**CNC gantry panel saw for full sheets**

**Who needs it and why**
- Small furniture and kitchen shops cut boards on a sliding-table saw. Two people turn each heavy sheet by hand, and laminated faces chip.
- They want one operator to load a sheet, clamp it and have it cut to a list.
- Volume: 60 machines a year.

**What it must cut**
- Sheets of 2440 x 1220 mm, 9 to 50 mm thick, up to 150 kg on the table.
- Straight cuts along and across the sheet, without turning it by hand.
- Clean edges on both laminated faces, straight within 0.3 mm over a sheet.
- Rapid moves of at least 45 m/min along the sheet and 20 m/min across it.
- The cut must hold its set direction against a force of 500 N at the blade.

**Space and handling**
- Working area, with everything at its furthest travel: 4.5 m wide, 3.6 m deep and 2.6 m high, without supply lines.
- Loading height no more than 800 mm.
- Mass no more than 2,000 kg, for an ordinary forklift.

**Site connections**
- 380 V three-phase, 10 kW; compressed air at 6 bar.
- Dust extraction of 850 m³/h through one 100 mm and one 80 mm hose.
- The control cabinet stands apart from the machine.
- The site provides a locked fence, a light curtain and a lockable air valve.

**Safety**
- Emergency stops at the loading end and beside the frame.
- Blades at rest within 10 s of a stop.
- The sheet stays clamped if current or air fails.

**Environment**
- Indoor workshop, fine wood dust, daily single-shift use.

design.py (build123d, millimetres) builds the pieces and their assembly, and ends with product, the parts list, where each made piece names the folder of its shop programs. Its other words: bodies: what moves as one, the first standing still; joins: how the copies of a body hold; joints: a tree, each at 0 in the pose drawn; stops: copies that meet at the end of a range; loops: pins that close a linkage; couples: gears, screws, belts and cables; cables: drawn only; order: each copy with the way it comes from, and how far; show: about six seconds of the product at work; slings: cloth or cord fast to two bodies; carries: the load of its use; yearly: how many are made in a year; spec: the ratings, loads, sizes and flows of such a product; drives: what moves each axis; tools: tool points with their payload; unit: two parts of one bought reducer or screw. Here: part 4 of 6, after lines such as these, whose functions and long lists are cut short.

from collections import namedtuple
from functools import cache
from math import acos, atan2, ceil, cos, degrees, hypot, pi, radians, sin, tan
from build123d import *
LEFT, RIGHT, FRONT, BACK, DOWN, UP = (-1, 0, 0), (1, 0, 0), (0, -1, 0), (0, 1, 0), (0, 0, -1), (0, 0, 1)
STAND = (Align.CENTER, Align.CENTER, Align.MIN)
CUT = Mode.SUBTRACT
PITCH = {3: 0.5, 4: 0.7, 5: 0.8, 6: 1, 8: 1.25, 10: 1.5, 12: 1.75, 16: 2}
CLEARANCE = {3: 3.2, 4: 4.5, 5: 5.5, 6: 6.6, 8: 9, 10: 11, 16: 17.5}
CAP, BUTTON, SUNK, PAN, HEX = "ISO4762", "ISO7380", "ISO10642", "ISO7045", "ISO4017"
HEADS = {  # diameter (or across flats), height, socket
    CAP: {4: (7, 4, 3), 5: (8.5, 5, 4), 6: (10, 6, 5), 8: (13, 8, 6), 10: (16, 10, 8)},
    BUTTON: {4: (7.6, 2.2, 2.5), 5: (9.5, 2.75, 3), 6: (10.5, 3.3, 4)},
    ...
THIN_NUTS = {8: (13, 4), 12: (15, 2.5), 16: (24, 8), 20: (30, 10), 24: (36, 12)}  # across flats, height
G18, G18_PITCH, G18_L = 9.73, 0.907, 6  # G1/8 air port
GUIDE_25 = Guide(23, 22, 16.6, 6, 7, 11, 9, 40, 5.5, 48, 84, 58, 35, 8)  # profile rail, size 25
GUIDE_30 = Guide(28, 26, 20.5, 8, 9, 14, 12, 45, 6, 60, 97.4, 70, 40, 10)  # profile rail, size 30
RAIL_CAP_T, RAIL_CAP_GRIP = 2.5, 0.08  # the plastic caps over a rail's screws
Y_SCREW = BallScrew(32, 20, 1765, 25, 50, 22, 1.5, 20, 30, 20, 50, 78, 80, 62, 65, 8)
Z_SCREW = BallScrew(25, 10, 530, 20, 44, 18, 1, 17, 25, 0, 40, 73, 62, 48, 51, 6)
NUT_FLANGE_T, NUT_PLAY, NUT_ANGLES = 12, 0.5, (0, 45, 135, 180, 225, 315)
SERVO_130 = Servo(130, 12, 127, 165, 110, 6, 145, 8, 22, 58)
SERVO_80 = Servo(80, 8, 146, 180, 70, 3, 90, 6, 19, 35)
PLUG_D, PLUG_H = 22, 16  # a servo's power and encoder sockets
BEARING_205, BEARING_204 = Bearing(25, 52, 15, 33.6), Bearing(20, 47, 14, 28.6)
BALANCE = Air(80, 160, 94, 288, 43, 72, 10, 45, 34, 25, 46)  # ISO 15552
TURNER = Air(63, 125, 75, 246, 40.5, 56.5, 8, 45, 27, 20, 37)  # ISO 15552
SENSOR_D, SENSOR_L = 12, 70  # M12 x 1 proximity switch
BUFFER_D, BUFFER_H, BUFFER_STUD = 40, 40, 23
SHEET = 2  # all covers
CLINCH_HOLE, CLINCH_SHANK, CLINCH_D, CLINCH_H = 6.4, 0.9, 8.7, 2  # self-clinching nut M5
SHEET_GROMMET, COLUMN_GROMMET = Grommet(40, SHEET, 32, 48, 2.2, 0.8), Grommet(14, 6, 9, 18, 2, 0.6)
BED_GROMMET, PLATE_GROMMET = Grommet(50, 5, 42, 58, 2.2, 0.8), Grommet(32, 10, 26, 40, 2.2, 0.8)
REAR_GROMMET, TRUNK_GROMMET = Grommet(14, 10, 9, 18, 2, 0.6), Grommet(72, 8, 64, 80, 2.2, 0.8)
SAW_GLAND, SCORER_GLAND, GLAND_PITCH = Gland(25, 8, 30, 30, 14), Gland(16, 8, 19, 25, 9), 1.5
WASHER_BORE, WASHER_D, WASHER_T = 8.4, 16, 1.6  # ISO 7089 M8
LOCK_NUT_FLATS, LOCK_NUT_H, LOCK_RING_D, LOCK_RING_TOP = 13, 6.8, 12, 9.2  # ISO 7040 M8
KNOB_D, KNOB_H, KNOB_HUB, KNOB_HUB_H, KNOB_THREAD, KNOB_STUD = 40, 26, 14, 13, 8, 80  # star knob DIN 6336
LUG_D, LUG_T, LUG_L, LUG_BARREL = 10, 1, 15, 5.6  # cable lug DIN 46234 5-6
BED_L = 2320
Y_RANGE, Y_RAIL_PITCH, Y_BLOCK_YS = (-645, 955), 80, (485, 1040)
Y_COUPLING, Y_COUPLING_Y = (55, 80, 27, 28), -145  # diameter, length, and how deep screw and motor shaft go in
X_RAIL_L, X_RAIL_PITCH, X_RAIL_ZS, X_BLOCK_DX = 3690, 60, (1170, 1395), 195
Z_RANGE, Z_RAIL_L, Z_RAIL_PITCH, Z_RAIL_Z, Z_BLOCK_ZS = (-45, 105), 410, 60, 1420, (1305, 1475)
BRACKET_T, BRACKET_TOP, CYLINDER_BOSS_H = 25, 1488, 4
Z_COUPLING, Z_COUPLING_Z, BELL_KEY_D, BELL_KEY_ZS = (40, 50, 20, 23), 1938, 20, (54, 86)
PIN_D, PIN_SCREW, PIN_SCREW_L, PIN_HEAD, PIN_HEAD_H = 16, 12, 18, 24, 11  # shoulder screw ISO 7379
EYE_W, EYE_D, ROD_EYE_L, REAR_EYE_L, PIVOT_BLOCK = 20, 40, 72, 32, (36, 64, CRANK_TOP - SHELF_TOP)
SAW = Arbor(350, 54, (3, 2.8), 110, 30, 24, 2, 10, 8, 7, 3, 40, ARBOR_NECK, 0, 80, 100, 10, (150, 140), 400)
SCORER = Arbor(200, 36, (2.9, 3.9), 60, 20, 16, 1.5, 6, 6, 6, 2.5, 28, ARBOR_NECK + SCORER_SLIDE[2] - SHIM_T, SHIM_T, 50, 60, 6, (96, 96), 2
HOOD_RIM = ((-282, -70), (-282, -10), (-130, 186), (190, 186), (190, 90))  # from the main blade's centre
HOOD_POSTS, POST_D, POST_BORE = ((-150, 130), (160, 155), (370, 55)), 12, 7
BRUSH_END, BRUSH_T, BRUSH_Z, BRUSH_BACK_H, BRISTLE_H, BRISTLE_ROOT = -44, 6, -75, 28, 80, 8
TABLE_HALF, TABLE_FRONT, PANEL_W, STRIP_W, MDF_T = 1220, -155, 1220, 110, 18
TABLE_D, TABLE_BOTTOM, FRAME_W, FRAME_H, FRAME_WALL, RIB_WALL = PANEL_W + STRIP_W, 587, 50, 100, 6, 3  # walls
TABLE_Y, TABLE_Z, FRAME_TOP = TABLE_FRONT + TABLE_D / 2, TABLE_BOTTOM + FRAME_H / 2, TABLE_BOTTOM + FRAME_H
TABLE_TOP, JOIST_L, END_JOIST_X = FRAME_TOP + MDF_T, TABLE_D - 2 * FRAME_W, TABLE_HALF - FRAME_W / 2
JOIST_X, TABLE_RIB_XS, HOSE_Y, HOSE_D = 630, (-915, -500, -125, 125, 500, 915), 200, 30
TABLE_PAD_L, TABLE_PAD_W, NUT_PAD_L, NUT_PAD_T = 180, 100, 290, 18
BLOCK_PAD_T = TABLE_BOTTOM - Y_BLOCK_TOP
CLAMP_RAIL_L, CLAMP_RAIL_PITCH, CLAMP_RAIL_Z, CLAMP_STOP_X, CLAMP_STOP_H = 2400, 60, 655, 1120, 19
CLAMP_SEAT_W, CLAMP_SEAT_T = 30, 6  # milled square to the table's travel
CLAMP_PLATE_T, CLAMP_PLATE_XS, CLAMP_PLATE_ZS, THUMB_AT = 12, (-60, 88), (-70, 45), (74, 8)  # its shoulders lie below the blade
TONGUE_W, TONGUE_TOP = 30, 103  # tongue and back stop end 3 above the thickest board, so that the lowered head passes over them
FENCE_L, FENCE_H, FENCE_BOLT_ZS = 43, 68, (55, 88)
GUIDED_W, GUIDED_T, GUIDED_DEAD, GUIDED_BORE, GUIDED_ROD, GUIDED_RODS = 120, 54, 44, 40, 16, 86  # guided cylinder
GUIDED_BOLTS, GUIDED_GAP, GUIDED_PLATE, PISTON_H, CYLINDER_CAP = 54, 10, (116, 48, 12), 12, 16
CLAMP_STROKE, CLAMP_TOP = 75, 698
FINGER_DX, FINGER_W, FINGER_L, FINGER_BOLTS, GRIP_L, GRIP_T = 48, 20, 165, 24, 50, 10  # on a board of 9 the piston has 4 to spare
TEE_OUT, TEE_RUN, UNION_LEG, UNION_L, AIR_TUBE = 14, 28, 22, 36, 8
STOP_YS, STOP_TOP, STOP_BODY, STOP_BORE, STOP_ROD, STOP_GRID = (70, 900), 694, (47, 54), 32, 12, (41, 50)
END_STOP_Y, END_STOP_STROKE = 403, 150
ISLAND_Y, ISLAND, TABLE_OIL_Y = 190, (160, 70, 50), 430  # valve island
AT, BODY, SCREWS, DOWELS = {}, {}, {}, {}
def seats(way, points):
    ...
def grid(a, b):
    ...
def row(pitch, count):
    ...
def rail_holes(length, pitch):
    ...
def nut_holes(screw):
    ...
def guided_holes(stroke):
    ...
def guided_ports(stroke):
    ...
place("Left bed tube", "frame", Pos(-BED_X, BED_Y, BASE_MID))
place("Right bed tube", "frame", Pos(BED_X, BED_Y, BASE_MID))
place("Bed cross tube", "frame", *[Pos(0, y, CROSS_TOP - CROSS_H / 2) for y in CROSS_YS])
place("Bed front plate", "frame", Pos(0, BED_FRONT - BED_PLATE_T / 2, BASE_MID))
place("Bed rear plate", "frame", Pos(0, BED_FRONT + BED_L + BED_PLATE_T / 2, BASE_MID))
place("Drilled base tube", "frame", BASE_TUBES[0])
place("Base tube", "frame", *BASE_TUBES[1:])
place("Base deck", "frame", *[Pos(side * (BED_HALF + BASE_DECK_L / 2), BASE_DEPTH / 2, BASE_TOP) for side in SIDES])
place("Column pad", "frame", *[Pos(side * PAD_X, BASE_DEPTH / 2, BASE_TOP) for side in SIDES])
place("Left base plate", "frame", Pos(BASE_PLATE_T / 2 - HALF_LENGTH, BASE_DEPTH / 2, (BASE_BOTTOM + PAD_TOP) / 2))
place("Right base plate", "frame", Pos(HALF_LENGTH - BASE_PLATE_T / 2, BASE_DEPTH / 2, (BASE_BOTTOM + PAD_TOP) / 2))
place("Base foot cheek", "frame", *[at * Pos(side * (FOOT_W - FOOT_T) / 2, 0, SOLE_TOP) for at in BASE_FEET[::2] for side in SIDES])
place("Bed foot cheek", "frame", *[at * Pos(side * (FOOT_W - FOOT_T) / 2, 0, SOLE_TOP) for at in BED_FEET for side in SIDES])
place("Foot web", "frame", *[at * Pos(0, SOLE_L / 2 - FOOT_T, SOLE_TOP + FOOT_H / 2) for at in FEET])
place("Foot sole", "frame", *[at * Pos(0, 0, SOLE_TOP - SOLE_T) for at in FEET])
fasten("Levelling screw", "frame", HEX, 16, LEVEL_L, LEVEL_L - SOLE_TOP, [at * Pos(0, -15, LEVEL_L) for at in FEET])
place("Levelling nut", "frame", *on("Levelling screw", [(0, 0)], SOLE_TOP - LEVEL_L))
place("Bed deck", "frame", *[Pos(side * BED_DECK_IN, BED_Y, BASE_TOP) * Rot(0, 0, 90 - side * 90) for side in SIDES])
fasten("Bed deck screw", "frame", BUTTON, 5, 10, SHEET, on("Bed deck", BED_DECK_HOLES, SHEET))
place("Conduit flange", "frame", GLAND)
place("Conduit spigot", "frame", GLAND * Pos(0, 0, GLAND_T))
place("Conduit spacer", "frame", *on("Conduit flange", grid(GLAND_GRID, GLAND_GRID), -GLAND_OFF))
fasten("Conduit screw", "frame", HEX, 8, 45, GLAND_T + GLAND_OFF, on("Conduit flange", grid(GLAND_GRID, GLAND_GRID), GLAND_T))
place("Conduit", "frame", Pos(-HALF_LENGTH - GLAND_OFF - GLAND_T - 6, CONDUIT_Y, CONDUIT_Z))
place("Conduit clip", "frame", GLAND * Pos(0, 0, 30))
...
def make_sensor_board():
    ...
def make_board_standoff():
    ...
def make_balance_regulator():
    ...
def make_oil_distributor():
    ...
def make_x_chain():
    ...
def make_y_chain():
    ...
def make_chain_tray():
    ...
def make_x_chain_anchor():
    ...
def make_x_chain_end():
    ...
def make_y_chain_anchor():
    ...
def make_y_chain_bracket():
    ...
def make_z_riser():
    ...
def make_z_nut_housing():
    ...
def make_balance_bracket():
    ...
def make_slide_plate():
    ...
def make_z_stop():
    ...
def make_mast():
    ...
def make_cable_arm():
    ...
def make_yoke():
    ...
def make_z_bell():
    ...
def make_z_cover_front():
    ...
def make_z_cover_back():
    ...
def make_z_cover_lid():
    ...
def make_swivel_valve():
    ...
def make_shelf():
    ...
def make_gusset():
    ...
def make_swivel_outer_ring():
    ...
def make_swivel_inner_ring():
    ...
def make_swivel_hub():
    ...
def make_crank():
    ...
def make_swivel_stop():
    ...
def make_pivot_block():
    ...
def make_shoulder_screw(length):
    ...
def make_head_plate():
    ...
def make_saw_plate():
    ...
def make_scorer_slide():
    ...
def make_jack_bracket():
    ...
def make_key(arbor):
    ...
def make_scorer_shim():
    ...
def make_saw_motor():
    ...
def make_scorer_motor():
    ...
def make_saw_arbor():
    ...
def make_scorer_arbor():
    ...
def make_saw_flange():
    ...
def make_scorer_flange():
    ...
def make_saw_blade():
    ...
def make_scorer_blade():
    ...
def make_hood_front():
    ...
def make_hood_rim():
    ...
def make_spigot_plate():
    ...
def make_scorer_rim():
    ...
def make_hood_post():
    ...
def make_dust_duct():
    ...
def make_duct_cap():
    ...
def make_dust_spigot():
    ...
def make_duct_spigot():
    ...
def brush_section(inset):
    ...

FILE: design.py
def make_brush_back():
    with BuildPart() as back:
        extrude(brush_section(0), BRUSH_BACK_H)
        extrude(brush_section(1), BRISTLE_ROOT, dir=UP, mode=CUT)
        block((0, 1), (0, 1), (0, BRUSH_BACK_H), CUT)  # clears the hood's corner
        clearance_holes("Brush back", "Brush screw")
    return back.part


def make_brush_bristles():
    with BuildPart() as bristles:
        extrude(brush_section(1), BRISTLE_ROOT, dir=UP)
        extrude(brush_section(1), BRISTLE_H, dir=DOWN)
        with Locations(*[(x, 0, -BRISTLE_H) for x in range(10, BRUSH_END - HOOD_RIM[0][0], 12)]):  # tufts
            Box(0.6, 2 * BRUSH_T, 2 * BRISTLE_H - 10, mode=CUT)
    return bristles.part


# ================================================================ table
def make_table_rear_tube():
    with BuildPart() as tube:
        extrude(box_section(Plane.YZ, FRAME_W, FRAME_H, FRAME_WALL), TABLE_HALF - SHEET, both=True)
        vent(FRAME_H, FRAME_WALL)
    return tube.part


def make_table_front_tube():
    with BuildPart() as tube:
        add(make_table_rear_tube())
        tapped_holes("Table front tube", "Clamp rail screw", "Rail stop screw", "Table strip screw", "Chain bracket screw")
    return tube.part


@cache
def make_table_tube_cap():
    with BuildPart() as cap:
        with BuildSketch():
            RectangleRounded(FRAME_W, FRAME_H, 2 * FRAME_WALL)
        extrude(amount=SHEET)
    return cap.part


def joist_tube(wall, hose=True):
    extrude(box_section(Plane.XZ, FRAME_W, FRAME_H, wall), JOIST_L / 2, both=True)
    if hose:
        stub(HOSE_D, FRAME_W, (-FRAME_W / 2, HOSE_Y - TABLE_Y, 0), RIGHT, CUT)


@cache
def make_table_rib():
    with BuildPart() as rib:
        joist_tube(RIB_WALL)
    return rib.part


@cache
def make_table_joist():
    with BuildPart() as joist:
        joist_tube(FRAME_WALL)
        tapped_holes("Table joist", "Table board screw")
    return joist.part


def make_left_end_joist():
    with BuildPart() as joist:
        joist_tube(FRAME_WALL, hose=False)
        tapped_holes("Left end joist", "Table board screw", "Stop cylinder screw", "Island screw", "Distributor screw")
    return joist.part


def make_right_end_joist():
    with BuildPart() as joist:
        add(make_table_joist())
        tapped_holes("Right end joist", "Stop cylinder screw")
    return joist.part


def make_clamp_rail_seat():
    with BuildPart() as seat:
        rail_seat(CLAMP_RAIL_L, CLAMP_SEAT_W, CLAMP_SEAT_T, GUIDE_25)
        tapped_holes("Clamp rail seat", "Clamp rail screw")
    return seat.part


@cache
def make_rail_cap():
    with BuildPart() as cap:
        rod(GUIDE_25.head + RAIL_CAP_GRIP, 0, RAIL_CAP_T)
        chamfer(cap.edges().group_by(Axis.Z)[0], 0.4)
    return cap.part


@cache
def make_rail_stop():
    return round_tube(POST_D, POST_BORE, CLAMP_STOP_H)


@cache
def make_block_pad():
    with BuildPart() as pad:
        Box(TABLE_PAD_L, TABLE_PAD_W, BLOCK_PAD_T, align=STAND)
        clearance_holes("Block pad", "Y block screw")
    return pad.part


def make_nut_pad():
    with BuildPart() as pad:
        Box(NUT_PAD_L, TABLE_PAD_W, NUT_PAD_T, align=STAND)
        clearance_holes("Nut pad", "Nut pad screw")
    return pad.part


def make_table_board():
    with BuildPart() as board:  # the screws lie below the deepest cut
        Box(2 * TABLE_HALF, PANEL_W, MDF_T, align=STAND)
        clearance_holes("Table board", "Table board screw")
    return board.part


def make_table_strip():
    with BuildPart() as strip:
        Box(2 * TABLE_HALF, STRIP_W, MDF_T, align=STAND)
        clearance_holes("Table strip", "Table strip screw")
    return strip.part


def make_valve_island():
    length, width, height = ISLAND
    with BuildPart() as island:
        Box(*ISLAND, align=STAND)
        with Locations((0, 0, height)):
            with GridLocations(32, 1, 5, 1):
                Box(1, width, 30, mode=CUT)  # between its valves
        for x in row(32, 4):
            for y in row(36, 2):
                stub(13, 14, (x, y, height), UP)
        clearance_holes("Valve island", "Island screw")
    return island.part


@cache
def make_clamp_plate():
    (left, right), (low, high), tongue = CLAMP_PLATE_XS, CLAMP_PLATE_ZS, TONGUE_W / 2
    with BuildPart() as plate:
        with BuildSketch() as outline:
            Polygon((left, low), (right, low), (right, high), (tongue, high), (tongue, TONGUE_TOP), (-tongue, TONGUE_TOP), (-tongue, high), (left, high), align=None)
            fillet(outline.vertices(), 6)
        extrude(amount=CLAMP_PLATE_T)
        clearance_holes("Clamp plate", "Clamp block screw", "Back stop screw")
        tapped_holes("Clamp plate", "Clamp cylinder screw")
        with Locations(THUMB_AT):
            Hole(KNOB_THREAD / 2)
    return plate.part


@cache
def make_back_stop():
    with BuildPart() as stop:
        Box(TONGUE_W, FENCE_H, FENCE_L, align=STAND)
        tapped_holes("Back stop", "Back stop screw")
    return stop.part


@cache
def make_clamp_finger():
    heel = GUIDED_PLATE[1] / 2
    with BuildPart() as finger:
        block(span(FINGER_W), (-heel, FINGER_L - heel), (0, FINGER_W))
        clearance_holes("Clamp finger", "Finger screw")
    return finger.part


@cache
def make_finger_pad():
    with BuildPart() as pad:
        Box(FINGER_W, GRIP_L, GRIP_T, align=STAND)
    return pad.part


# ================================================================ bought guides, screws, bearings, motors and cylinders
def rail_section(guide, play):
    wide, narrow, high = guide.width / 2 + play, guide.waist / 2 + play, guide.height
    half = [(wide, -play), (wide, high * 0.45), (narrow, high * 0.58), (narrow, high * 0.68), (wide, high * 0.8),
            (wide, high * 0.95 + play), (wide - high * 0.05, high + play)]
    with BuildSketch(Plane.YZ) as section:
        Polygon(*half, *[(-y, z) for y, z in half[::-1]], align=None)
    return section.sketch


@cache
def make_rail(guide, length, pitch):
    with BuildPart() as rail:
        extrude(rail_section(guide, 0), length / 2, both=True)
        with Locations(*[(x, 0, guide.height) for x in rail_holes(length, pitch)]):
            CounterBoreHole(guide.hole / 2, guide.head / 2, guide.sink, guide.height)
    return rail.part


@cache
def make_rail_block(guide):
    with BuildPart() as runner:
        block(span(guide.steel_l), span(guide.block_w), (guide.gap, guide.top))
        block(span(guide.block_l), span(guide.block_w - 1.4), (guide.gap, guide.top - 1.7))  # end caps with wipers
        extrude(rail_section(guide, 0.15), guide.block_l, both=True, mode=CUT)
        with GridLocations(guide.grid, guide.grid, 2, 2):
            rod(guide.bolt, guide.top - guide.deep, guide.top, CUT)
    return runner.part


def make_ball_screw(screw):
    with BuildPart() as shaft:  # the ball thread, at its major diameter
        rod(screw.d, 0, screw.thread_l)
        rod(screw.journal, -screw.journal_l, screw.thread_l + screw.tail_l)
        rod(screw.drive, -screw.journal_l - screw.drive_l, 0)
        ends = shaft.edges().filter_by(GeomType.CIRCLE).sort_by(Axis.Z)
        chamfer([ends[0], ends[-1]], 0.5)
    return shaft.part


def make_ball_nut(screw):
    with BuildPart() as nut:
        rod(screw.flange, -NUT_FLANGE_T, 0)
        Box(screw.flange, screw.flats, 2 * NUT_FLANGE_T, mode=Mode.INTERSECT)
        with Locations(*nut_holes(screw)):
            Hole(CLEARANCE[screw.bolt] / 2)
        rod(screw.nut_d, 0, screw.nut_l)
        chamfer(nut.edges().group_by(Axis.Z)[-1], 0.8)
        Hole(screw.d / 2 + 0.2)
    return nut.part


@cache
def make_inner_ring(bearing):
    bore, track, mid = bearing.bore / 2, bearing.ring / 2, bearing.width / 2
    with BuildPart() as inner:
        turned((bore, 0), (track, 0), (track, mid - 0.6), (track + 0.5, mid), (track, mid + 0.6), (track, bearing.width), (bore, bearing.width))
    return inner.part


@cache
def make_outer_ring(bearing):
    track, seal, mid, width = bearing.ring / 2 + 0.05, (bearing.ring + bearing.outer) / 4, bearing.width / 2, bearing.width
    with BuildPart() as outer:
        turned((track, 0.3), (seal, 0.3), (seal, 0), (bearing.outer / 2, 0), (bearing.outer / 2, width), (seal, width), (seal, width - 0.3),
               (track, width - 0.3), (track, mid + 0.6), (track + 0.5, mid), (track, mid - 0.6))
    return outer.part


def make_lock_nut(bearing):
    bore, rim = bearing.bore / 2, bearing.bore / 2 + 6
    with BuildPart() as nut:
        turned((bore, 0), (bearing.ring / 2 - 1, 0), (rim, 2), (rim, 12), (bore, 12))
        with PolarLocations(rim, 4):
            Box(4, 5, 24, mode=CUT)
    return nut.part


def make_coupling(size, screw, servo):
    d, length, screw_in, motor_in = size
    with BuildPart() as coupling:
        rod(d, 0, length)
        with Locations((0, 0, length / 2)):  # the spider shows between the jaws
            with PolarLocations(d / 2, 6):
                Box(2, d / 6, length / 4, mode=CUT)
        rod(screw.drive, 0, screw_in + 1, CUT)
        rod(servo.shaft, length - motor_in - 1, length, CUT)
    return coupling.part


def servo_core(servo, play, mode):
    rod(servo.shaft + play, -20, servo.shaft_l, mode)
    rod(servo.square * 0.45 + play, 15 - servo.body_l - play, -20 + play, mode)


@cache
def make_servo(servo):
    waist = servo.circle - HEADS[CAP][servo.bolt][0] - 7
    with BuildPart() as case:
        with BuildSketch():
            RectangleRounded(servo.square, servo.square, 6)
            with PolarLocations(servo.circle / 2, 4, 45):
                Circle(CLEARANCE[servo.bolt] / 2, mode=CUT)
        extrude(amount=-servo.flange_t)
        with BuildSketch():
            Rectangle(servo.square, servo.square)
            Rectangle(waist, waist, rotation=45, mode=Mode.INTERSECT)
        extrude(amount=-servo.body_l)
        rod(servo.square * 0.8, -servo.length, 0)  # encoder
        rod(servo.pilot - 0.04, 0, servo.pilot_h)
        for z in servo_sockets(servo):
            stub(PLUG_D, servo.square / 2 + PLUG_H, (0, 0, z), RIGHT)
        servo_core(servo, 0.1, CUT)
    return case.part


def servo_sockets(servo):
    return 35 - servo.body_l, -(servo.body_l + servo.length) / 2


@cache
def make_servo_rotor(servo):
    with BuildPart() as rotor:
        servo_core(servo, 0, Mode.ADD)
        chamfer(rotor.edges().group_by(Axis.Z)[-1], 0.8)
    return rotor.part

def air_barrel(air):
    with BuildSketch(*[Plane.XY.offset(z) for z in (-air.cap, -air.length)]) as caps:
        RectangleRounded(air.square, air.square, air.square / 10)
    extrude(caps.sketch, air.cap, dir=UP)
    with BuildSketch() as barrel:
        RectangleRounded(air.square - 3, air.square - 3, air.square / 8)
        with PolarLocations(air.square / 2 - 1.5, 4):
            Rectangle(6, 5, mode=CUT)  # sensor slots
    extrude(barrel.sketch, air.length, dir=DOWN)
    rod(air.collar, -air.length - CYLINDER_BOSS_H, air.collar_h)
    rod(air.bore, air.cap - air.length, -air.cap, CUT)
    rod(air.rod + 0.1, -air.cap, air.collar_h, CUT)


def air_piston(air):
    rod(air.bore - 0.1, air.cap - air.length, -air.cap - air.stroke)
    rod(air.rod, air.cap - air.length, air.neck)


def make_balance_cylinder():
    port = BALANCE.cap / 2 - BALANCE.length
    with BuildPart() as body:
        air_barrel(BALANCE)
        stub(15, 22, (0, BALANCE.square / 2, port), BACK)  # elbow
        stub(15, 24, (0, BALANCE.square / 2 + 14, port), UP)
        stub(18, 10, (0, BALANCE.square / 2, -BALANCE.cap / 2), BACK)  # silencer
        with GridLocations(BALANCE.grid, BALANCE.grid, 2, 2):
            rod(BALANCE.bolt, -BALANCE.length, 16 - BALANCE.length, CUT)
    return body.part


def make_balance_rod():
    with BuildPart() as piston:
        air_piston(BALANCE)
        rod(20, BALANCE.neck, BALANCE.neck + 40)
        chamfer(piston.edges().group_by(Axis.Z)[-1], 1)
    return piston.part


def eye(z):
    stub(EYE_D, EYE_W - 0.2, (0, 0.1 - EYE_W / 2, z), BACK)
    stub(PIN_D + 0.04, EYE_W, (0, -EYE_W / 2, z), BACK, CUT)


def make_swivel_cylinder():
    pivot = -TURNER.length - REAR_EYE_L
    with BuildPart() as body:
        air_barrel(TURNER)
        block(span(EYE_D), span(EYE_W - 0.2), (pivot, -TURNER.length))
        eye(pivot)
        for z in (-TURNER.cap / 2, TURNER.cap / 2 - TURNER.length):
            stub(22, 16, (0, TURNER.square / 2, z), BACK)  # flow controls with pilot-operated check valves
        for z in (-TURNER.cap - 20, TURNER.cap + 20 - TURNER.length):
            block(span(6), (TURNER.square / 2 - 5, TURNER.square / 2 + 2), (z - 12, z + 12))  # reed switches
    return body.part


def make_swivel_rod():
    with BuildPart() as piston:
        air_piston(TURNER)
        hexagon(THIN_NUTS[PIN_D][0], TURNER.neck, TURNER.neck + THIN_NUTS[PIN_D][1])
        rod(EYE_W - 1, TURNER.neck, TURNER.neck + ROD_EYE_L)
        eye(TURNER.neck + ROD_EYE_L)
    return piston.part


def short_bore(bore, shaft, stroke, face):
    """Bore, rod guide and the two G1/8 ports of a short air cylinder whose top lies on z = 0."""
    rod(bore, -CYLINDER_CAP - PISTON_H - stroke, -CYLINDER_CAP, CUT)
    rod(shaft + 0.1, -CYLINDER_CAP, 0, CUT)
    for z in guided_ports(stroke):
        stub(G18, G18_L, (0, face, z), FRONT if face > 0 else BACK, CUT)
        stub(2, abs(face), (0, 0, z), BACK if face > 0 else FRONT, CUT)


def short_piston(bore, shaft, stroke, top):
    rod(bore - 0.1, -CYLINDER_CAP - PISTON_H - stroke, -CYLINDER_CAP - stroke)
    rod(shaft, -CYLINDER_CAP - PISTON_H - stroke, top)


@cache
def make_guided_cylinder(stroke):
    with BuildPart() as body:
        with BuildSketch():
            RectangleRounded(GUIDED_W, GUIDED_T, 3)
            with GridLocations(GUIDED_RODS, 1, 2, 1):
                Circle(GUIDED_ROD / 2 + 0.05, mode=CUT)
            with GridLocations(GUIDED_RODS, GUIDED_T, 2, 2):
                Rectangle(6, 8, mode=CUT)  # sensor slots
        extrude(amount=-GUIDED_DEAD - stroke)
        short_bore(GUIDED_BORE, GUIDED_ROD, stroke, -GUIDED_T / 2)
        with Locations(*seats(FRONT, [(x, -GUIDED_T / 2, z) for x, z in guided_holes(stroke)])):
            CounterBoreHole(CLEARANCE[6] / 2, 5.5, 7, GUIDED_T)
    return body.part


GUIDED_TAPS = [(x, y) for x in row(FINGER_DX, 3) for y in row(FINGER_BOLTS, 2)]


@cache
def make_guided_rods(stroke):
    top = GUIDED_GAP + GUIDED_PLATE[2]
    with BuildPart() as rods:
        short_piston(GUIDED_BORE, GUIDED_ROD, stroke, GUIDED_GAP)
        with GridLocations(GUIDED_RODS, 1, 2, 1):
            rod(GUIDED_ROD, 2 - GUIDED_DEAD - stroke, GUIDED_GAP)
        with Locations((0, 0, GUIDED_GAP)):
            Box(*GUIDED_PLATE, align=STAND)
        with Locations(*GUIDED_TAPS):
            rod(6, top - 11, top, CUT)
    return rods.part


def stop_switch_z(stroke):
    return -CYLINDER_CAP - PISTON_H / 2 - stroke


@cache
def make_stop_cylinder(stroke):
    with BuildPart() as body:
        with BuildSketch():
            RectangleRounded(*STOP_BODY, 3)
            with GridLocations(STOP_BODY[0], 16, 2, 2):
                Rectangle(6, 5, mode=CUT)  # sensor slots
        extrude(amount=-GUIDED_DEAD - stroke)
        short_bore(STOP_BORE, STOP_ROD, stroke, STOP_BODY[1] / 2)
        with Locations((0, -STOP_BODY[1] / 2, stop_switch_z(stroke))):
            Box(6, 6, 24)  # reed switch: the rod is down
        clearance_holes("Stop cylinder", "Stop cylinder screw")
    return body.part


@cache
def make_stop_rod(stroke):
    with BuildPart() as piston:
        short_piston(STOP_BORE, STOP_ROD, stroke, 7)
        chamfer(piston.edges().group_by(Axis.Z)[-1], 1)
    return piston.part


@cache
def make_air_fitting():
    with BuildPart() as fitting:
        rod(G18, 0.5 - G18_L, 0)
        hexagon(13, 0, 8)
        rod(13, 8, 18)
        rod(AIR_TUBE, 4, 18, CUT)
        Hole(2.5)
    return fitting.part


@cache
def make_clamp_tee():
    with BuildPart() as tee:
        rod(G18, 0.5 - G18_L, 0)
        hexagon(13, 0, 5)
        rod(12, 5, TEE_OUT)
        stub(14, TEE_RUN, (0, -TEE_RUN / 2, TEE_OUT), BACK)
        stub(AIR_TUBE, TEE_RUN, (0, -TEE_RUN / 2, TEE_OUT), BACK, CUT)
        rod(5, -G18_L, TEE_OUT, CUT)
    return tee.part


@cache
def make_tee_plug():
    with BuildPart() as plug:
        rod(AIR_TUBE, -10, 0)
        rod(10, 0, 12)
    return plug.part


@cache
def make_coil_union():
    return round_tube(14, AIR_TUBE, UNION_L)


@cache
def make_stop_tee():
    with BuildPart() as tee:
        for d, mode in ((14, Mode.ADD), (AIR_TUBE, CUT)):
            stub(d, 2 * UNION_LEG, (0, -UNION_LEG, 0), BACK, mode)
            stub(d - 0.4 * (mode != CUT), UNION_LEG, (0, 0, 0), DOWN, mode)
    return tee.part


def make_gland(size):
    with BuildPart() as gland:
        rod(size.flats - 2, 0, size.height)
        fillet(gland.edges().group_by(Axis.Z)[-1], 3)
        hexagon(size.flats, 0, 6)
        hexagon(size.flats, 8, size.height - 10)
        rod(size.thread, -size.thread_l, 0)
        Hole(size.bore / 2)
    return gland.part


@cache
def make_earth_lug():
    with BuildPart() as lug:
        rod(LUG_D, 0, LUG_T)
        block((0, LUG_L - 5), span(4), (0, LUG_T))
        stub(LUG_BARREL, 6, (LUG_L - 6, 0, LUG_BARREL / 2), RIGHT)  # crimp barrel
        rod(5.3, 0, LUG_T, CUT)
    return lug.part


@cache
def make_washer():
    return round_tube(WASHER_D, WASHER_BORE, WASHER_T)


@cache
def make_sensor():
    with BuildPart() as sensor:
        rod(SENSOR_D, -SENSOR_L, 0)
        chamfer(sensor.edges().filter_by(GeomType.CIRCLE), 0.6)
    return sensor.part


@cache
def make_buffer():
    with BuildPart() as buffer:
        rod(BUFFER_D, 0, BUFFER_H)
        fillet(buffer.edges().group_by(Axis.Z)[-1], 4)
        rod(8, -BUFFER_STUD, 0)
    return buffer.part


@cache
def make_grommet(size):
    bore, neck, rim = size.bore / 2, size.hole / 2, size.rim / 2
    with BuildPart() as grommet:
        turned((bore, size.lip), (rim, size.lip), (rim, 0), (neck, 0), (neck, -size.panel), (neck + size.barb, -size.panel),
               (neck - size.barb, -size.panel - size.lip), (bore, -size.panel - size.lip))
        fillet(grommet.edges().filter_by(GeomType.CIRCLE).group_by(Axis.Z)[-1], 0.4 * size.lip)
    return grommet.part


@cache
def make_clinch_nut():
    with BuildPart() as nut:
        rod(CLINCH_D, 0, CLINCH_H)
        rod(CLINCH_HOLE, -CLINCH_SHANK, 0)
        Hole(2.5)
    return nut.part


@cache
def make_thumb_screw():
    with BuildPart() as screw:
        with BuildSketch(Plane.XY.offset(KNOB_HUB_H)) as star:
            Circle(KNOB_D / 2)
            with PolarLocations(KNOB_D * 0.56, 7):
                Circle(KNOB_D * 0.15, mode=CUT)
            fillet(star.vertices(), KNOB_D * 0.06)
        extrude(amount=KNOB_H - KNOB_HUB_H)
        fillet(screw.edges().group_by(Axis.Z)[-1], 1.5)
        rod(KNOB_HUB, 0, KNOB_HUB_H)
        rod(KNOB_THREAD, -KNOB_STUD, 0)
        chamfer(screw.edges().group_by(Axis.Z)[0], 0.8)
    return screw.part


@cache
def make_dowel(name):
    d, length = DOWELS[name]
    with BuildPart() as pin:
        rod(d, 0, length)
        chamfer(pin.edges().filter_by(GeomType.CIRCLE), d / 10)
    return pin.part


def make_jack_nut():
    with BuildPart() as nut:
        hexagon(LOCK_NUT_FLATS, 0, LOCK_NUT_H)
        rod(LOCK_RING_D, 0, LOCK_RING_TOP)
        Hole(SCREWS["Jack screw"].d / 2)
    return nut.part


def make_set_screw():
    with BuildPart() as screw:
        turned((0, -8), (2.4, -8), (3, -7.4), (3, 0), (0, 0))
        hexagon(3, -3, 0, CUT)
    return screw.part


@cache
def make_thin_nut(d):
    flats, height = THIN_NUTS[d]
    with BuildPart() as nut:
        hexagon(flats, 0, height)
        Hole(d / 2)
    return nut.part


@cache
def make_screw(name):
    kind, d, length = SCREWS[name][:3]
    head, height, socket = HEADS[kind][d]
    shank, rim = [(0, -length), (d / 2 - 0.6, -length), (d / 2, 0.6 - length)], head / 2
    with BuildPart() as screw:
        if kind == HEX:
            turned(*shank, (d / 2, 0), (0, 0))
            hexagon(head, 0, height)
        elif kind == SUNK:
            turned(*shank, (d / 2, -height), (rim, 0), (0, 0))
            hexagon(socket, -height * 0.6, 0, CUT)
        else:
            turned(*shank, (d / 2, 0), (rim, 0), (rim, height), (0, height))
            fillet(screw.edges().filter_by(GeomType.CIRCLE).sort_by(Axis.Z)[-1], height * (0.1 if kind == CAP else 0.8))
            hexagon(socket, height * 0.4, height, CUT)
    return screw.part

if __name__ == "__main__":
    assembly = Compound(children=[
        AT["Left bed tube"][0] * make_left_bed_tube(),  # Left bed tube-1
        AT["Right bed tube"][0] * make_right_bed_tube(),  # Right bed tube-1
        *[at * make_bed_cross_tube() for at in AT["Bed cross tube"]],  # Bed cross tube
        AT["Bed front plate"][0] * make_bed_front_plate(),  # Bed front plate-1
        AT["Bed rear plate"][0] * make_bed_rear_plate(),  # Bed rear plate-1
        AT["Drilled base tube"][0] * make_drilled_base_tube(),  # Drilled base tube-1
        *[at * make_base_tube() for at in AT["Base tube"]],  # Base tube
        *[at * make_base_deck() for at in AT["Base deck"]],  # Base deck
        *[at * make_column_pad() for at in AT["Column pad"]],  # Column pad
        AT["Left base plate"][0] * make_left_base_plate(),  # Left base plate-1
        AT["Right base plate"][0] * make_right_base_plate(),  # Right base plate-1
        *[at * make_base_foot_cheek() for at in AT["Base foot cheek"]],  # Base foot cheek
        *[at * make_bed_foot_cheek() for at in AT["Bed foot cheek"]],  # Bed foot cheek
        *[at * make_foot_web() for at in AT["Foot web"]],  # Foot web
        *[at * make_foot_sole() for at in AT["Foot sole"]],  # Foot sole
        *[at * make_screw("Levelling screw") for at in AT["Levelling screw"]],  # Levelling screw
        *[at * make_thin_nut(16) for at in AT["Levelling nut"]],  # Levelling nut
        *[at * make_bed_deck() for at in AT["Bed deck"]],  # Bed deck
        *[at * make_screw("Bed deck screw") for at in AT["Bed deck screw"]],  # Bed deck screw
        AT["Conduit flange"][0] * make_conduit_flange(),  # Conduit flange-1
        AT["Conduit spigot"][0] * make_conduit_spigot(),  # Conduit spigot-1
        *[at * make_conduit_spacer() for at in AT["Conduit spacer"]],  # Conduit spacer
        *[at * make_screw("Conduit screw") for at in AT["Conduit screw"]],  # Conduit screw
        AT["Conduit"][0] * make_conduit(),  # Conduit-1
        AT["Conduit clip"][0] * make_conduit_clip(),  # Conduit clip-1
        AT["Trunk grommet"][0] * make_grommet(TRUNK_GROMMET),  # Trunk grommet-1
        AT["Trunk connector"][0] * make_trunk_connector(),  # Trunk connector-1
        *[at * make_screw("Connector screw") for at in AT["Connector screw"]],  # Connector screw
        *[at * make_grommet(BED_GROMMET) for at in AT["Bed grommet"]],  # Bed grommet
        AT["Front plate grommet"][0] * make_grommet(PLATE_GROMMET),  # Front plate grommet-1
        *[at * make_earth_lug() for at in AT["Earth lug"]],  # Earth lug
        *[at * make_screw("Earth screw") for at in AT["Earth screw"]],  # Earth screw
        *[at * make_y_rail_seat() for at in AT["Y rail seat"]],  # Y rail seat
        *[at * make_rail(GUIDE_30, BED_L, Y_RAIL_PITCH) for at in AT["Y rail"]],  # Y rail
        *[at * make_screw("Y rail screw") for at in AT["Y rail screw"]],  # Y rail screw
        *[at * make_rail_block(GUIDE_30) for at in AT["Y block"]],  # Y block
        *[at * make_bearing_block() for at in AT["Bearing block"]],  # Bearing block
        *[at * make_bearing_stool() for at in AT["Bearing stool"]],  # Bearing stool
        *[at * make_screw("Bearing block screw") for at in AT["Bearing block screw"]],  # Bearing block screw
        *[at * make_outer_ring(BEARING_205) for at in AT["Y thrust outer ring"]],  # Y thrust outer ring
        *[at * make_inner_ring(BEARING_205) for at in AT["Y thrust inner ring"]],  # Y thrust inner ring
        AT["Y tail outer ring"][0] * make_outer_ring(BEARING_205),  # Y tail outer ring-1
        AT["Y tail inner ring"][0] * make_inner_ring(BEARING_205),  # Y tail inner ring-1
        AT["Bearing lid"][0] * make_bearing_lid(),  # Bearing lid-1
        *[at * make_screw("Bearing lid screw") for at in AT["Bearing lid screw"]],  # Bearing lid screw
        AT["Y ball screw"][0] * make_ball_screw(Y_SCREW),  # Y ball screw-1
        AT["Y lock nut"][0] * make_lock_nut(BEARING_205),  # Y lock nut-1
        AT["Y coupling"][0] * make_coupling(Y_COUPLING, Y_SCREW, SERVO_130),  # Y coupling-1
        AT["Y motor"][0] * make_servo(SERVO_130),  # Y motor-1
        AT["Y motor rotor"][0] * make_servo_rotor(SERVO_130),  # Y motor rotor-1
        *[at * make_screw("Y motor screw") for at in AT["Y motor screw"]],  # Y motor screw
        AT["Y nut housing"][0] * make_y_nut_housing(),  # Y nut housing-1
        AT["Y ball nut"][0] * make_ball_nut(Y_SCREW),  # Y ball nut-1
        *[at * make_screw("Y nut screw") for at in AT["Y nut screw"]],  # Y nut screw
        *[at * make_buffer() for at in AT["Y buffer"]],  # Y buffer
        *[at * make_sensor() for at in AT["Y sensor"]],  # Y sensor
        *[at * make_thin_nut(12) for at in AT["Y sensor nut"]],  # Y sensor nut
        AT["Screw cover"][0] * make_screw_cover(),  # Screw cover-1
        *[at * make_screw("Screw cover screw") for at in AT["Screw cover screw"]],  # Screw cover screw
        AT["Drive cover flange"][0] * make_drive_cover_flange(),  # Drive cover flange-1
        AT["Drive cover"][0] * make_drive_cover(),  # Drive cover-1
        AT["Drive cover front"][0] * make_drive_cover_front(),  # Drive cover front-1
        *[at * make_screw("Drive cover screw") for at in AT["Drive cover screw"]],  # Drive cover screw
        *[at * make_column_foot() for at in AT["Column foot"]],  # Column foot
        *[at * make_screw("Column bolt") for at in AT["Column bolt"]],  # Column bolt
        *[at * make_dowel("Column dowel") for at in AT["Column dowel"]],  # Column dowel
        AT["Column shell"][0] * make_column_shell(),  # Column shell-1
        AT["Right column shell"][0] * make_right_column_shell(),  # Right column shell-1
        AT["Column side"][0] * make_column_side(),  # Column side-1
        AT["Right column side"][0] * make_right_column_side(),  # Right column side-1
        *[at * make_column_back() for at in AT["Column back"]],  # Column back
        *[at * make_haunch_cheek() for at in AT["Haunch cheek"]],  # Haunch cheek
        *[at * make_haunch_plate() for at in AT["Haunch plate"]],  # Haunch plate
        AT["Beam front"][0] * make_beam_front(),  # Beam front-1
        AT["Beam back"][0] * make_beam_back(),  # Beam back-1
        *[at * make_beam_diaphragm() for at in AT["Beam diaphragm"]],  # Beam diaphragm
        *[at * make_beam_end_frame() for at in AT["Beam end frame"]],  # Beam end frame
        *[at * make_beam_end_cover() for at in AT["Beam end cover"]],  # Beam end cover
        *[at * make_screw("End cover screw") for at in AT["End cover screw"]],  # End cover screw
        AT["Left beam cover"][0] * make_left_beam_cover(),  # Left beam cover-1
        AT["Right beam cover"][0] * make_right_beam_cover(),  # Right beam cover-1
        *[at * make_cover_roof() for at in AT["Cover roof"]],  # Cover roof
        *[at * make_cover_end_frame() for at in AT["Cover end frame"]],  # Cover end frame
        *[at * make_cover_end_plate() for at in AT["Cover end plate"]],  # Cover end plate
        *[at * make_screw("Cover end screw") for at in AT["Cover end screw"]],  # Cover end screw
        *[at * make_screw("Beam cover screw") for at in AT["Beam cover screw"]],  # Beam cover screw
        *[at * make_stop_button_box() for at in AT["Stop button box"]],  # Stop button box
        AT["Column grommet"][0] * make_grommet(COLUMN_GROMMET),  # Column grommet-1
        AT["Rear plate grommet"][0] * make_grommet(REAR_GROMMET),  # Rear plate grommet-1
        *[at * make_stop_button() for at in AT["Stop button"]],  # Stop button
        *[at * make_screw("Stop button screw") for at in AT["Stop button screw"]],  # Stop button screw
        AT["Air unit"][0] * make_air_unit(),  # Air unit-1
        *[at * make_air_unit_bowl() for at in AT["Air unit bowl"]],  # Air unit bowl
        AT["Air unit dial"][0] * make_air_unit_dial(),  # Air unit dial-1
        *[at * make_screw("Air unit screw") for at in AT["Air unit screw"]],  # Air unit screw
        AT["Pressure switch"][0] * make_pressure_switch(),  # Pressure switch-1
        AT["Pressure switch union"][0] * make_pressure_switch_union(),  # Pressure switch union-1
        *[at * make_screw("Pressure switch screw") for at in AT["Pressure switch screw"]],  # Pressure switch screw
        AT["Oiler"][0] * make_oiler(),  # Oiler-1
        AT["Oiler tank"][0] * make_oiler_tank(),  # Oiler tank-1
        AT["Oiler cap"][0] * make_oiler_cap(),  # Oiler cap-1
        *[at * make_screw("Oiler screw") for at in AT["Oiler screw"]],  # Oiler screw
        AT["Air manifold"][0] * make_air_manifold(),  # Air manifold-1
        *[at * make_screw("Manifold screw") for at in AT["Manifold screw"]],  # Manifold screw
        *[at * make_x_rail_seat() for at in AT["X rail seat"]],  # X rail seat
        *[at * make_rail(GUIDE_25, X_RAIL_L, X_RAIL_PITCH) for at in AT["X rail"]],  # X rail
        *[at * make_screw("X rail screw") for at in AT["X rail screw"]],  # X rail screw
        *[at * make_rail_block(GUIDE_25) for at in AT["X block"]],  # X block
        *[at * make_x_stop() for at in AT["X stop"]],  # X stop
        *[at * make_buffer() for at in AT["X buffer"]],  # X buffer
        *[at * make_rack_seat() for at in AT["Rack seat"]],  # Rack seat
        AT["X rack"][0] * make_x_rack(),  # X rack-1
        *[at * make_screw("Rack screw") for at in AT["Rack screw"]],  # Rack screw
        AT["Saddle"][0] * make_saddle(),  # Saddle-1
        *[at * make_screw("X block screw") for at in AT["X block screw"]],  # X block screw
        *[at * make_sensor() for at in AT["X sensor"]],  # X sensor
        *[at * make_thin_nut(12) for at in AT["X sensor nut"]],  # X sensor nut
        AT["Motor plate"][0] * make_motor_plate(),  # Motor plate-1
        *[at * make_washer() for at in AT["Motor plate washer"]],  # Motor plate washer
        *[at * make_dowel("Motor plate dowel") for at in AT["Motor plate dowel"]],  # Motor plate dowel
        *[at * make_screw("Motor plate screw") for at in AT["Motor plate screw"]],  # Motor plate screw
        AT["Gearbox"][0] * make_gearbox(),  # Gearbox-1
        AT["Gearbox output"][0] * make_gearbox_output(),  # Gearbox output-1
        AT["Gearbox input"][0] * make_gearbox_input(),  # Gearbox input-1
        *[at * make_screw("Gearbox screw") for at in AT["Gearbox screw"]],  # Gearbox screw
        AT["X pinion"][0] * make_x_pinion(),  # X pinion-1
        AT["Pinion set screw"][0] * make_set_screw(),  # Pinion set screw-1
        AT["Pinion guard"][0] * make_pinion_guard(),  # Pinion guard-1
        *[at * make_screw("Guard screw") for at in AT["Guard screw"]],  # Guard screw
        AT["X motor"][0] * make_servo(SERVO_130),  # X motor-1
        AT["X motor rotor"][0] * make_servo_rotor(SERVO_130),  # X motor rotor-1
        *[at * make_screw("X motor screw") for at in AT["X motor screw"]],  # X motor screw
        AT["Sensor board"][0] * make_sensor_board(),  # Sensor board-1
        *[at * make_board_standoff() for at in AT["Board standoff"]],  # Board standoff
        *[at * make_screw("Board screw") for at in AT["Board screw"]],  # Board screw
        AT["Balance regulator"][0] * make_balance_regulator(),  # Balance regulator-1
        *[at * make_screw("Regulator screw") for at in AT["Regulator screw"]],  # Regulator screw
        *[at * make_oil_distributor() for at in AT["Oil distributor"]],  # Oil distributor
        *[at * make_screw("Distributor screw") for at in AT["Distributor screw"]],  # Distributor screw
        AT["Box top"][0] * make_box_top(),  # Box top-1
        AT["Box front"][0] * make_box_front(),  # Box front-1
        AT["Box back"][0] * make_box_back(),  # Box back-1
        AT["Box left side"][0] * make_box_left_side(),  # Box left side-1
        AT["Box right side"][0] * make_box_right_side(),  # Box right side-1
        *[at * make_screw("Box screw") for at in AT["Box screw"]],  # Box screw
        *[at * make_box_hatch() for at in AT["Box hatch"]],  # Box hatch
        *[at * make_screw("Hatch screw") for at in AT["Hatch screw"]],  # Hatch screw
        *[at * make_clinch_nut() for at in AT["Hatch nut"]],  # Hatch nut
        *[at * make_grommet(SHEET_GROMMET) for at in AT["Box grommet"]],  # Box grommet
        AT["X chain"][0] * make_x_chain(),  # X chain-1
        AT["Chain tray"][0] * make_chain_tray(),  # Chain tray-1
        AT["X chain anchor"][0] * make_x_chain_anchor(),  # X chain anchor-1
        *[at * make_screw("Tray screw") for at in AT["Tray screw"]],  # Tray screw
        AT["X chain end"][0] * make_x_chain_end(),  # X chain end-1
        *[at * make_screw("Chain end screw") for at in AT["Chain end screw"]],  # Chain end screw
        *[at * make_clinch_nut() for at in AT["Chain end nut"]],  # Chain end nut
        AT["Y chain"][0] * make_y_chain(),  # Y chain-1
        *[at * make_y_chain_bracket() for at in AT["Y chain bracket"]],  # Y chain bracket
        *[at * make_y_chain_anchor() for at in AT["Y chain anchor"]],  # Y chain anchor
        *[at * make_screw("Anchor screw") for at in AT["Anchor screw"]],  # Anchor screw
        *[at * make_screw("Chain bracket screw") for at in AT["Chain bracket screw"]],  # Chain bracket screw
        *[at * make_z_riser() for at in AT["Z riser"]],  # Z riser
        *[at * make_screw("Riser screw") for at in AT["Riser screw"]],  # Riser screw
        *[at * make_rail(GUIDE_25, Z_RAIL_L, Z_RAIL_PITCH) for at in AT["Z rail"]],  # Z rail
        *[at * make_screw("Z rail screw") for at in AT["Z rail screw"]],  # Z rail screw
        *[at * make_rail_block(GUIDE_25) for at in AT["Z block"]],  # Z block
        AT["Z nut housing"][0] * make_z_nut_housing(),  # Z nut housing-1
        *[at * make_screw("Z housing screw") for at in AT["Z housing screw"]],  # Z housing screw
        AT["Z ball nut"][0] * make_ball_nut(Z_SCREW),  # Z ball nut-1
        *[at * make_screw("Z nut screw") for at in AT["Z nut screw"]],  # Z nut screw
        AT["Balance bracket"][0] * make_balance_bracket(),  # Balance bracket-1
        *[at * make_screw("Balance bracket screw") for at in AT["Balance bracket screw"]],  # Balance bracket screw
        AT["Balance cylinder"][0] * make_balance_cylinder(),  # Balance cylinder-1
        AT["Balance rod"][0] * make_balance_rod(),  # Balance rod-1
        *[at * make_screw("Balance cylinder screw") for at in AT["Balance cylinder screw"]],  # Balance cylinder screw
        AT["Balance rod nut"][0] * make_thin_nut(20),  # Balance rod nut-1
        AT["Slide plate"][0] * make_slide_plate(),  # Slide plate-1
        *[at * make_screw("Z block screw") for at in AT["Z block screw"]],  # Z block screw
        AT["Mast"][0] * make_mast(),  # Mast-1
        *[at * make_screw("Mast screw") for at in AT["Mast screw"]],  # Mast screw
        AT["Cable arm"][0] * make_cable_arm(),  # Cable arm-1
        *[at * make_screw("Cable arm screw") for at in AT["Cable arm screw"]],  # Cable arm screw
        AT["Saw gland"][0] * make_gland(SAW_GLAND),  # Saw gland-1
        AT["Scorer gland"][0] * make_gland(SCORER_GLAND),  # Scorer gland-1
        AT["Yoke"][0] * make_yoke(),  # Yoke-1
        *[at * make_screw("Yoke screw") for at in AT["Yoke screw"]],  # Yoke screw
        AT["Z bell"][0] * make_z_bell(),  # Z bell-1
        *[at * make_screw("Bell screw") for at in AT["Bell screw"]],  # Bell screw
        *[at * make_outer_ring(BEARING_204) for at in AT["Z thrust outer ring"]],  # Z thrust outer ring
        *[at * make_inner_ring(BEARING_204) for at in AT["Z thrust inner ring"]],  # Z thrust inner ring
        AT["Z ball screw"][0] * make_ball_screw(Z_SCREW),  # Z ball screw-1
        AT["Z lock nut"][0] * make_lock_nut(BEARING_204),  # Z lock nut-1
        AT["Z coupling"][0] * make_coupling(Z_COUPLING, Z_SCREW, SERVO_80),  # Z coupling-1
        AT["Z motor"][0] * make_servo(SERVO_80),  # Z motor-1
        AT["Z motor rotor"][0] * make_servo_rotor(SERVO_80),  # Z motor rotor-1
        *[at * make_screw("Z motor screw") for at in AT["Z motor screw"]],  # Z motor screw
        AT["Z cover front"][0] * make_z_cover_front(),  # Z cover front-1
        AT["Z cover back"][0] * make_z_cover_back(),  # Z cover back-1
        AT["Z cover grommet"][0] * make_grommet(SHEET_GROMMET),  # Z cover grommet-1
        AT["Z cover lid"][0] * make_z_cover_lid(),  # Z cover lid-1
        *[at * make_screw("Z cover screw") for at in AT["Z cover screw"]],  # Z cover screw
        *[at * make_z_stop() for at in AT["Z stop"]],  # Z stop
        *[at * make_screw("Z stop screw") for at in AT["Z stop screw"]],  # Z stop screw
        *[at * make_sensor() for at in AT["Z sensor"]],  # Z sensor
        *[at * make_thin_nut(12) for at in AT["Z sensor nut"]],  # Z sensor nut
        AT["Swivel valve"][0] * make_swivel_valve(),  # Swivel valve-1
        *[at * make_screw("Valve screw") for at in AT["Valve screw"]],  # Valve screw
        AT["Shelf"][0] * make_shelf(),  # Shelf-1
        *[at * make_screw("Shelf screw") for at in AT["Shelf screw"]],  # Shelf screw
        *[at * make_gusset() for at in AT["Gusset"]],  # Gusset
        *[at * make_screw("Shelf gusset screw") for at in AT["Shelf gusset screw"]],  # Shelf gusset screw
        *[at * make_screw("Shelf gusset foot screw") for at in AT["Shelf gusset foot screw"]],  # Shelf gusset foot screw
        *[at * make_screw("Head gusset screw") for at in AT["Head gusset screw"]],  # Head gusset screw
        *[at * make_screw("Head gusset foot screw") for at in AT["Head gusset foot screw"]],  # Head gusset foot screw
        AT["Swivel outer ring"][0] * make_swivel_outer_ring(),  # Swivel outer ring-1
        AT["Swivel inner ring"][0] * make_swivel_inner_ring(),  # Swivel inner ring-1
        *[at * make_screw("Outer ring screw") for at in AT["Outer ring screw"]],  # Outer ring screw
        AT["Swivel hub"][0] * make_swivel_hub(),  # Swivel hub-1
        *[at * make_screw("Inner ring screw") for at in AT["Inner ring screw"]],  # Inner ring screw
        AT["Crank"][0] * make_crank(),  # Crank-1
        *[at * make_screw("Crank screw") for at in AT["Crank screw"]],  # Crank screw
        AT["Crank dowel"][0] * make_dowel("Crank dowel"),  # Crank dowel-1
        AT["Crank pin"][0] * make_shoulder_screw(EYE_W),  # Crank pin-1
        AT["Swivel cylinder"][0] * make_swivel_cylinder(),  # Swivel cylinder-1
        AT["Swivel rod"][0] * make_swivel_rod(),  # Swivel rod-1
        AT["Pivot block"][0] * make_pivot_block(),  # Pivot block-1
        *[at * make_screw("Pivot block screw") for at in AT["Pivot block screw"]],  # Pivot block screw
        AT["Pivot pin"][0] * make_shoulder_screw(EYE_W),  # Pivot pin-1
        *[at * make_swivel_stop() for at in AT["Swivel stop"]],  # Swivel stop
        *[at * make_screw("Swivel stop screw") for at in AT["Swivel stop screw"]],  # Swivel stop screw
        *[at * make_dowel("Swivel stop dowel") for at in AT["Swivel stop dowel"]],  # Swivel stop dowel
        *[at * make_screw("Stop bolt") for at in AT["Stop bolt"]],  # Stop bolt
        *[at * make_thin_nut(8) for at in AT["Stop bolt nut"]],  # Stop bolt nut
        AT["Head plate"][0] * make_head_plate(),  # Head plate-1
        *[at * make_screw("Head plate screw") for at in AT["Head plate screw"]],  # Head plate screw
        AT["Head plate dowel"][0] * make_dowel("Head plate dowel"),  # Head plate dowel-1
        AT["Saw plate"][0] * make_saw_plate(),  # Saw plate-1
        *[at * make_screw("Saw plate screw") for at in AT["Saw plate screw"]],  # Saw plate screw
        AT["Scorer slide"][0] * make_scorer_slide(),  # Scorer slide-1
        *[at * make_washer() for at in AT["Scorer lock washer"]],  # Scorer lock washer
        *[at * make_screw("Scorer lock screw") for at in AT["Scorer lock screw"]],  # Scorer lock screw
        AT["Jack bracket"][0] * make_jack_bracket(),  # Jack bracket-1
        *[at * make_screw("Jack bracket screw") for at in AT["Jack bracket screw"]],  # Jack bracket screw
        AT["Jack screw"][0] * make_screw("Jack screw"),  # Jack screw-1
        AT["Jack nut"][0] * make_jack_nut(),  # Jack nut-1
        AT["Saw motor"][0] * make_saw_motor(),  # Saw motor-1
        AT["Saw arbor"][0] * make_saw_arbor(),  # Saw arbor-1
        *[at * make_screw("Saw motor screw") for at in AT["Saw motor screw"]],  # Saw motor screw
        AT["Saw key"][0] * make_key(SAW),  # Saw key-1
        *[at * make_dowel("Drive pin") for at in AT["Drive pin"]],  # Drive pin
        *[at * make_saw_flange() for at in AT["Saw flange"]],  # Saw flange
        AT["Saw blade"][0] * make_saw_blade(),  # Saw blade-1
        AT["Saw nut"][0] * make_thin_nut(SAW.thread),  # Saw nut-1
        AT["Scorer motor"][0] * make_scorer_motor(),  # Scorer motor-1
        AT["Scorer arbor"][0] * make_scorer_arbor(),  # Scorer arbor-1
        *[at * make_screw("Scorer motor screw") for at in AT["Scorer motor screw"]],  # Scorer motor screw
        AT["Scorer shim"][0] * make_scorer_shim(),  # Scorer shim-1
        AT["Scorer key"][0] * make_key(SCORER),  # Scorer key-1
        *[at * make_scorer_flange() for at in AT["Scorer flange"]],  # Scorer flange
        AT["Scorer blade"][0] * make_scorer_blade(),  # Scorer blade-1
        AT["Scorer nut"][0] * make_thin_nut(SCORER.thread),  # Scorer nut-1
        AT["Hood front"][0] * make_hood_front(),  # Hood front-1
        AT["Hood rim"][0] * make_hood_rim(),  # Hood rim-1
        AT["Scorer rim"][0] * make_scorer_rim(),  # Scorer rim-1
        *[at * make_hood_post() for at in AT["Hood post"]],  # Hood post
        *[at * make_dowel("Hood pin") for at in AT["Hood pin"]],  # Hood pin
        *[at * make_screw("Hood screw") for at in AT["Hood screw"]],  # Hood screw
        AT["Dust duct"][0] * make_dust_duct(),  # Dust duct-1
        AT["Duct cap"][0] * make_duct_cap(),  # Duct cap-1
        AT["Spigot plate"][0] * make_spigot_plate(),  # Spigot plate-1
        AT["Dust spigot"][0] * make_dust_spigot(),  # Dust spigot-1
        AT["Duct spigot"][0] * make_duct_spigot(),  # Duct spigot-1
        AT["Brush back"][0] * make_brush_back(),  # Brush back-1
        AT["Brush bristles"][0] * make_brush_bristles(),  # Brush bristles-1
        *[at * make_screw("Brush screw") for at in AT["Brush screw"]],  # Brush screw
        *[at * make_clinch_nut() for at in AT["Brush nut"]],  # Brush nut
        AT["Table front tube"][0] * make_table_front_tube(),  # Table front tube-1
        AT["Table rear tube"][0] * make_table_rear_tube(),  # Table rear tube-1
        *[at * make_table_tube_cap() for at in AT["Table tube cap"]],  # Table tube cap
        AT["Left end joist"][0] * make_left_end_joist(),  # Left end joist-1
        AT["Right end joist"][0] * make_right_end_joist(),  # Right end joist-1
        *[at * make_table_joist() for at in AT["Table joist"]],  # Table joist
        *[at * make_table_rib() for at in AT["Table rib"]],  # Table rib
        *[at * make_block_pad() for at in AT["Block pad"]],  # Block pad
        *[at * make_screw("Y block screw") for at in AT["Y block screw"]],  # Y block screw
        AT["Nut pad"][0] * make_nut_pad(),  # Nut pad-1
        *[at * make_screw("Nut pad screw") for at in AT["Nut pad screw"]],  # Nut pad screw
        AT["Table board"][0] * make_table_board(),  # Table board-1
        AT["Table strip"][0] * make_table_strip(),  # Table strip-1
        *[at * make_screw("Table board screw") for at in AT["Table board screw"]],  # Table board screw
        *[at * make_screw("Table strip screw") for at in AT["Table strip screw"]],  # Table strip screw
        AT["Valve island"][0] * make_valve_island(),  # Valve island-1
        *[at * make_screw("Island screw") for at in AT["Island screw"]],  # Island screw
        AT["Clamp rail seat"][0] * make_clamp_rail_seat(),  # Clamp rail seat-1
        AT["Clamp rail"][0] * make_rail(GUIDE_25, CLAMP_RAIL_L, CLAMP_RAIL_PITCH),  # Clamp rail-1
        *[at * make_screw("Clamp rail screw") for at in AT["Clamp rail screw"]],  # Clamp rail screw
        *[at * make_rail_cap() for at in AT["Rail cap"]],  # Rail cap
        *[at * make_rail_stop() for at in AT["Rail stop"]],  # Rail stop
        *[at * make_screw("Rail stop screw") for at in AT["Rail stop screw"]],  # Rail stop screw
        *[at * make_rail_block(GUIDE_25) for at in AT["Clamp block"]],  # Clamp block
        *[at * make_clamp_plate() for at in AT["Clamp plate"]],  # Clamp plate
        *[at * make_screw("Clamp block screw") for at in AT["Clamp block screw"]],  # Clamp block screw
        *[at * make_thumb_screw() for at in AT["Thumb screw"]],  # Thumb screw
        *[at * make_back_stop() for at in AT["Back stop"]],  # Back stop
        *[at * make_screw("Back stop screw") for at in AT["Back stop screw"]],  # Back stop screw
        *[at * make_guided_cylinder(CLAMP_STROKE) for at in AT["Clamp cylinder"]],  # Clamp cylinder
        *[at * make_screw("Clamp cylinder screw") for at in AT["Clamp cylinder screw"]],  # Clamp cylinder screw
        *[at * make_clamp_tee() for at in AT["Clamp tee"]],  # Clamp tee
        *[at * make_tee_plug() for at in AT["Tee plug"]],  # Tee plug
        *[at * make_coil_union() for at in AT["Coil union"]],  # Coil union
        *[at * make_guided_rods(CLAMP_STROKE) for at in AT["Clamp rods"]],  # Clamp rods
        *[at * make_clamp_finger() for at in AT["Clamp finger"]],  # Clamp finger
        *[at * make_screw("Finger screw") for at in AT["Finger screw"]],  # Finger screw
        *[at * make_finger_pad() for at in AT["Finger pad"]],  # Finger pad
        *[at * make_stop_cylinder(CLAMP_STROKE) for at in AT["Stop cylinder"]],  # Stop cylinder
        *[at * make_stop_rod(CLAMP_STROKE) for at in AT["Stop rod"]],  # Stop rod
        AT["End stop cylinder"][0] * make_stop_cylinder(END_STOP_STROKE),  # End stop cylinder-1
        AT["End stop rod"][0] * make_stop_rod(END_STOP_STROKE),  # End stop rod-1
        *[at * make_screw("Stop cylinder screw") for at in AT["Stop cylinder screw"]],  # Stop cylinder screw
        *[at * make_air_fitting() for at in AT["Air fitting"]],  # Air fitting
        *[at * make_stop_tee() for at in AT["Stop tee"]],  # Stop tee
    ])


# ================================================================ the product
def copies(*names):
    """All copies of the pieces named; the name of one copy stands for itself."""
    return [copy for name in names for copy in ([f"{name}-{i + 1}" for i in range(len(AT[name]))] if name in AT else [name])]


def made(material, finish, *names):
    return {name: {"folder": name.lower().replace(" ", "_"), "material": material, "finish": finish} for name in names}


def bought(what, material, finish, grams, threads=(), **more):
    return {"bought": what, "material": material, "finish": finish, "grams": grams, **({"threads": list(threads)} if threads else {}), **more}


def thread(male, d, pitch, low, high, x=0, y=0, **more):
    return {"male": male, "d": d, "pitch": pitch, "from": [x, y, low], "to": [x, y, high], **more}


def threads_for(piece, *names):
    """The tapped holes of a bought piece that takes these screws."""
    return [{"male": False, "d": screw.d, "pitch": PITCH[screw.d], "from": xyz(at * Pos(0, 0, -screw.grip)), "to": xyz(at * Pos(0, 0, -screw.length - 2 * PITCH[screw.d]))}
            for name in names for screw in [SCREWS[name]] for at in seen_from(piece, name)[:len(AT[name]) // len(AT[piece])]]


def xyz(at):
    return [round(value, 3) for value in (at.position if isinstance(at, Location) else at)]


def ports(stroke, face):
    return [{"male": False, "d": G18, "pitch": G18_PITCH, "from": [0, face, z], "to": [0, face - G18_L * (1 if face > 0 else -1), z]} for z in guided_ports(stroke)]


def guide_pieces(name, guide, size, length, rating, rail_grams, block_grams):
    what = f"profile rail and carriage {size}, standard, {length} long, {rating} kN"
    taps = [thread(False, guide.bolt, PITCH[guide.bolt], guide.top, guide.top - guide.deep, x, y) for x, y in grid(guide.grid, guide.grid)]
    return {f"{name} rail": bought(what, "bearing steel", "ground steel", round(length * rail_grams)),
            f"{name} block": bought(what, "bearing steel", "ground steel", block_grams, taps)}
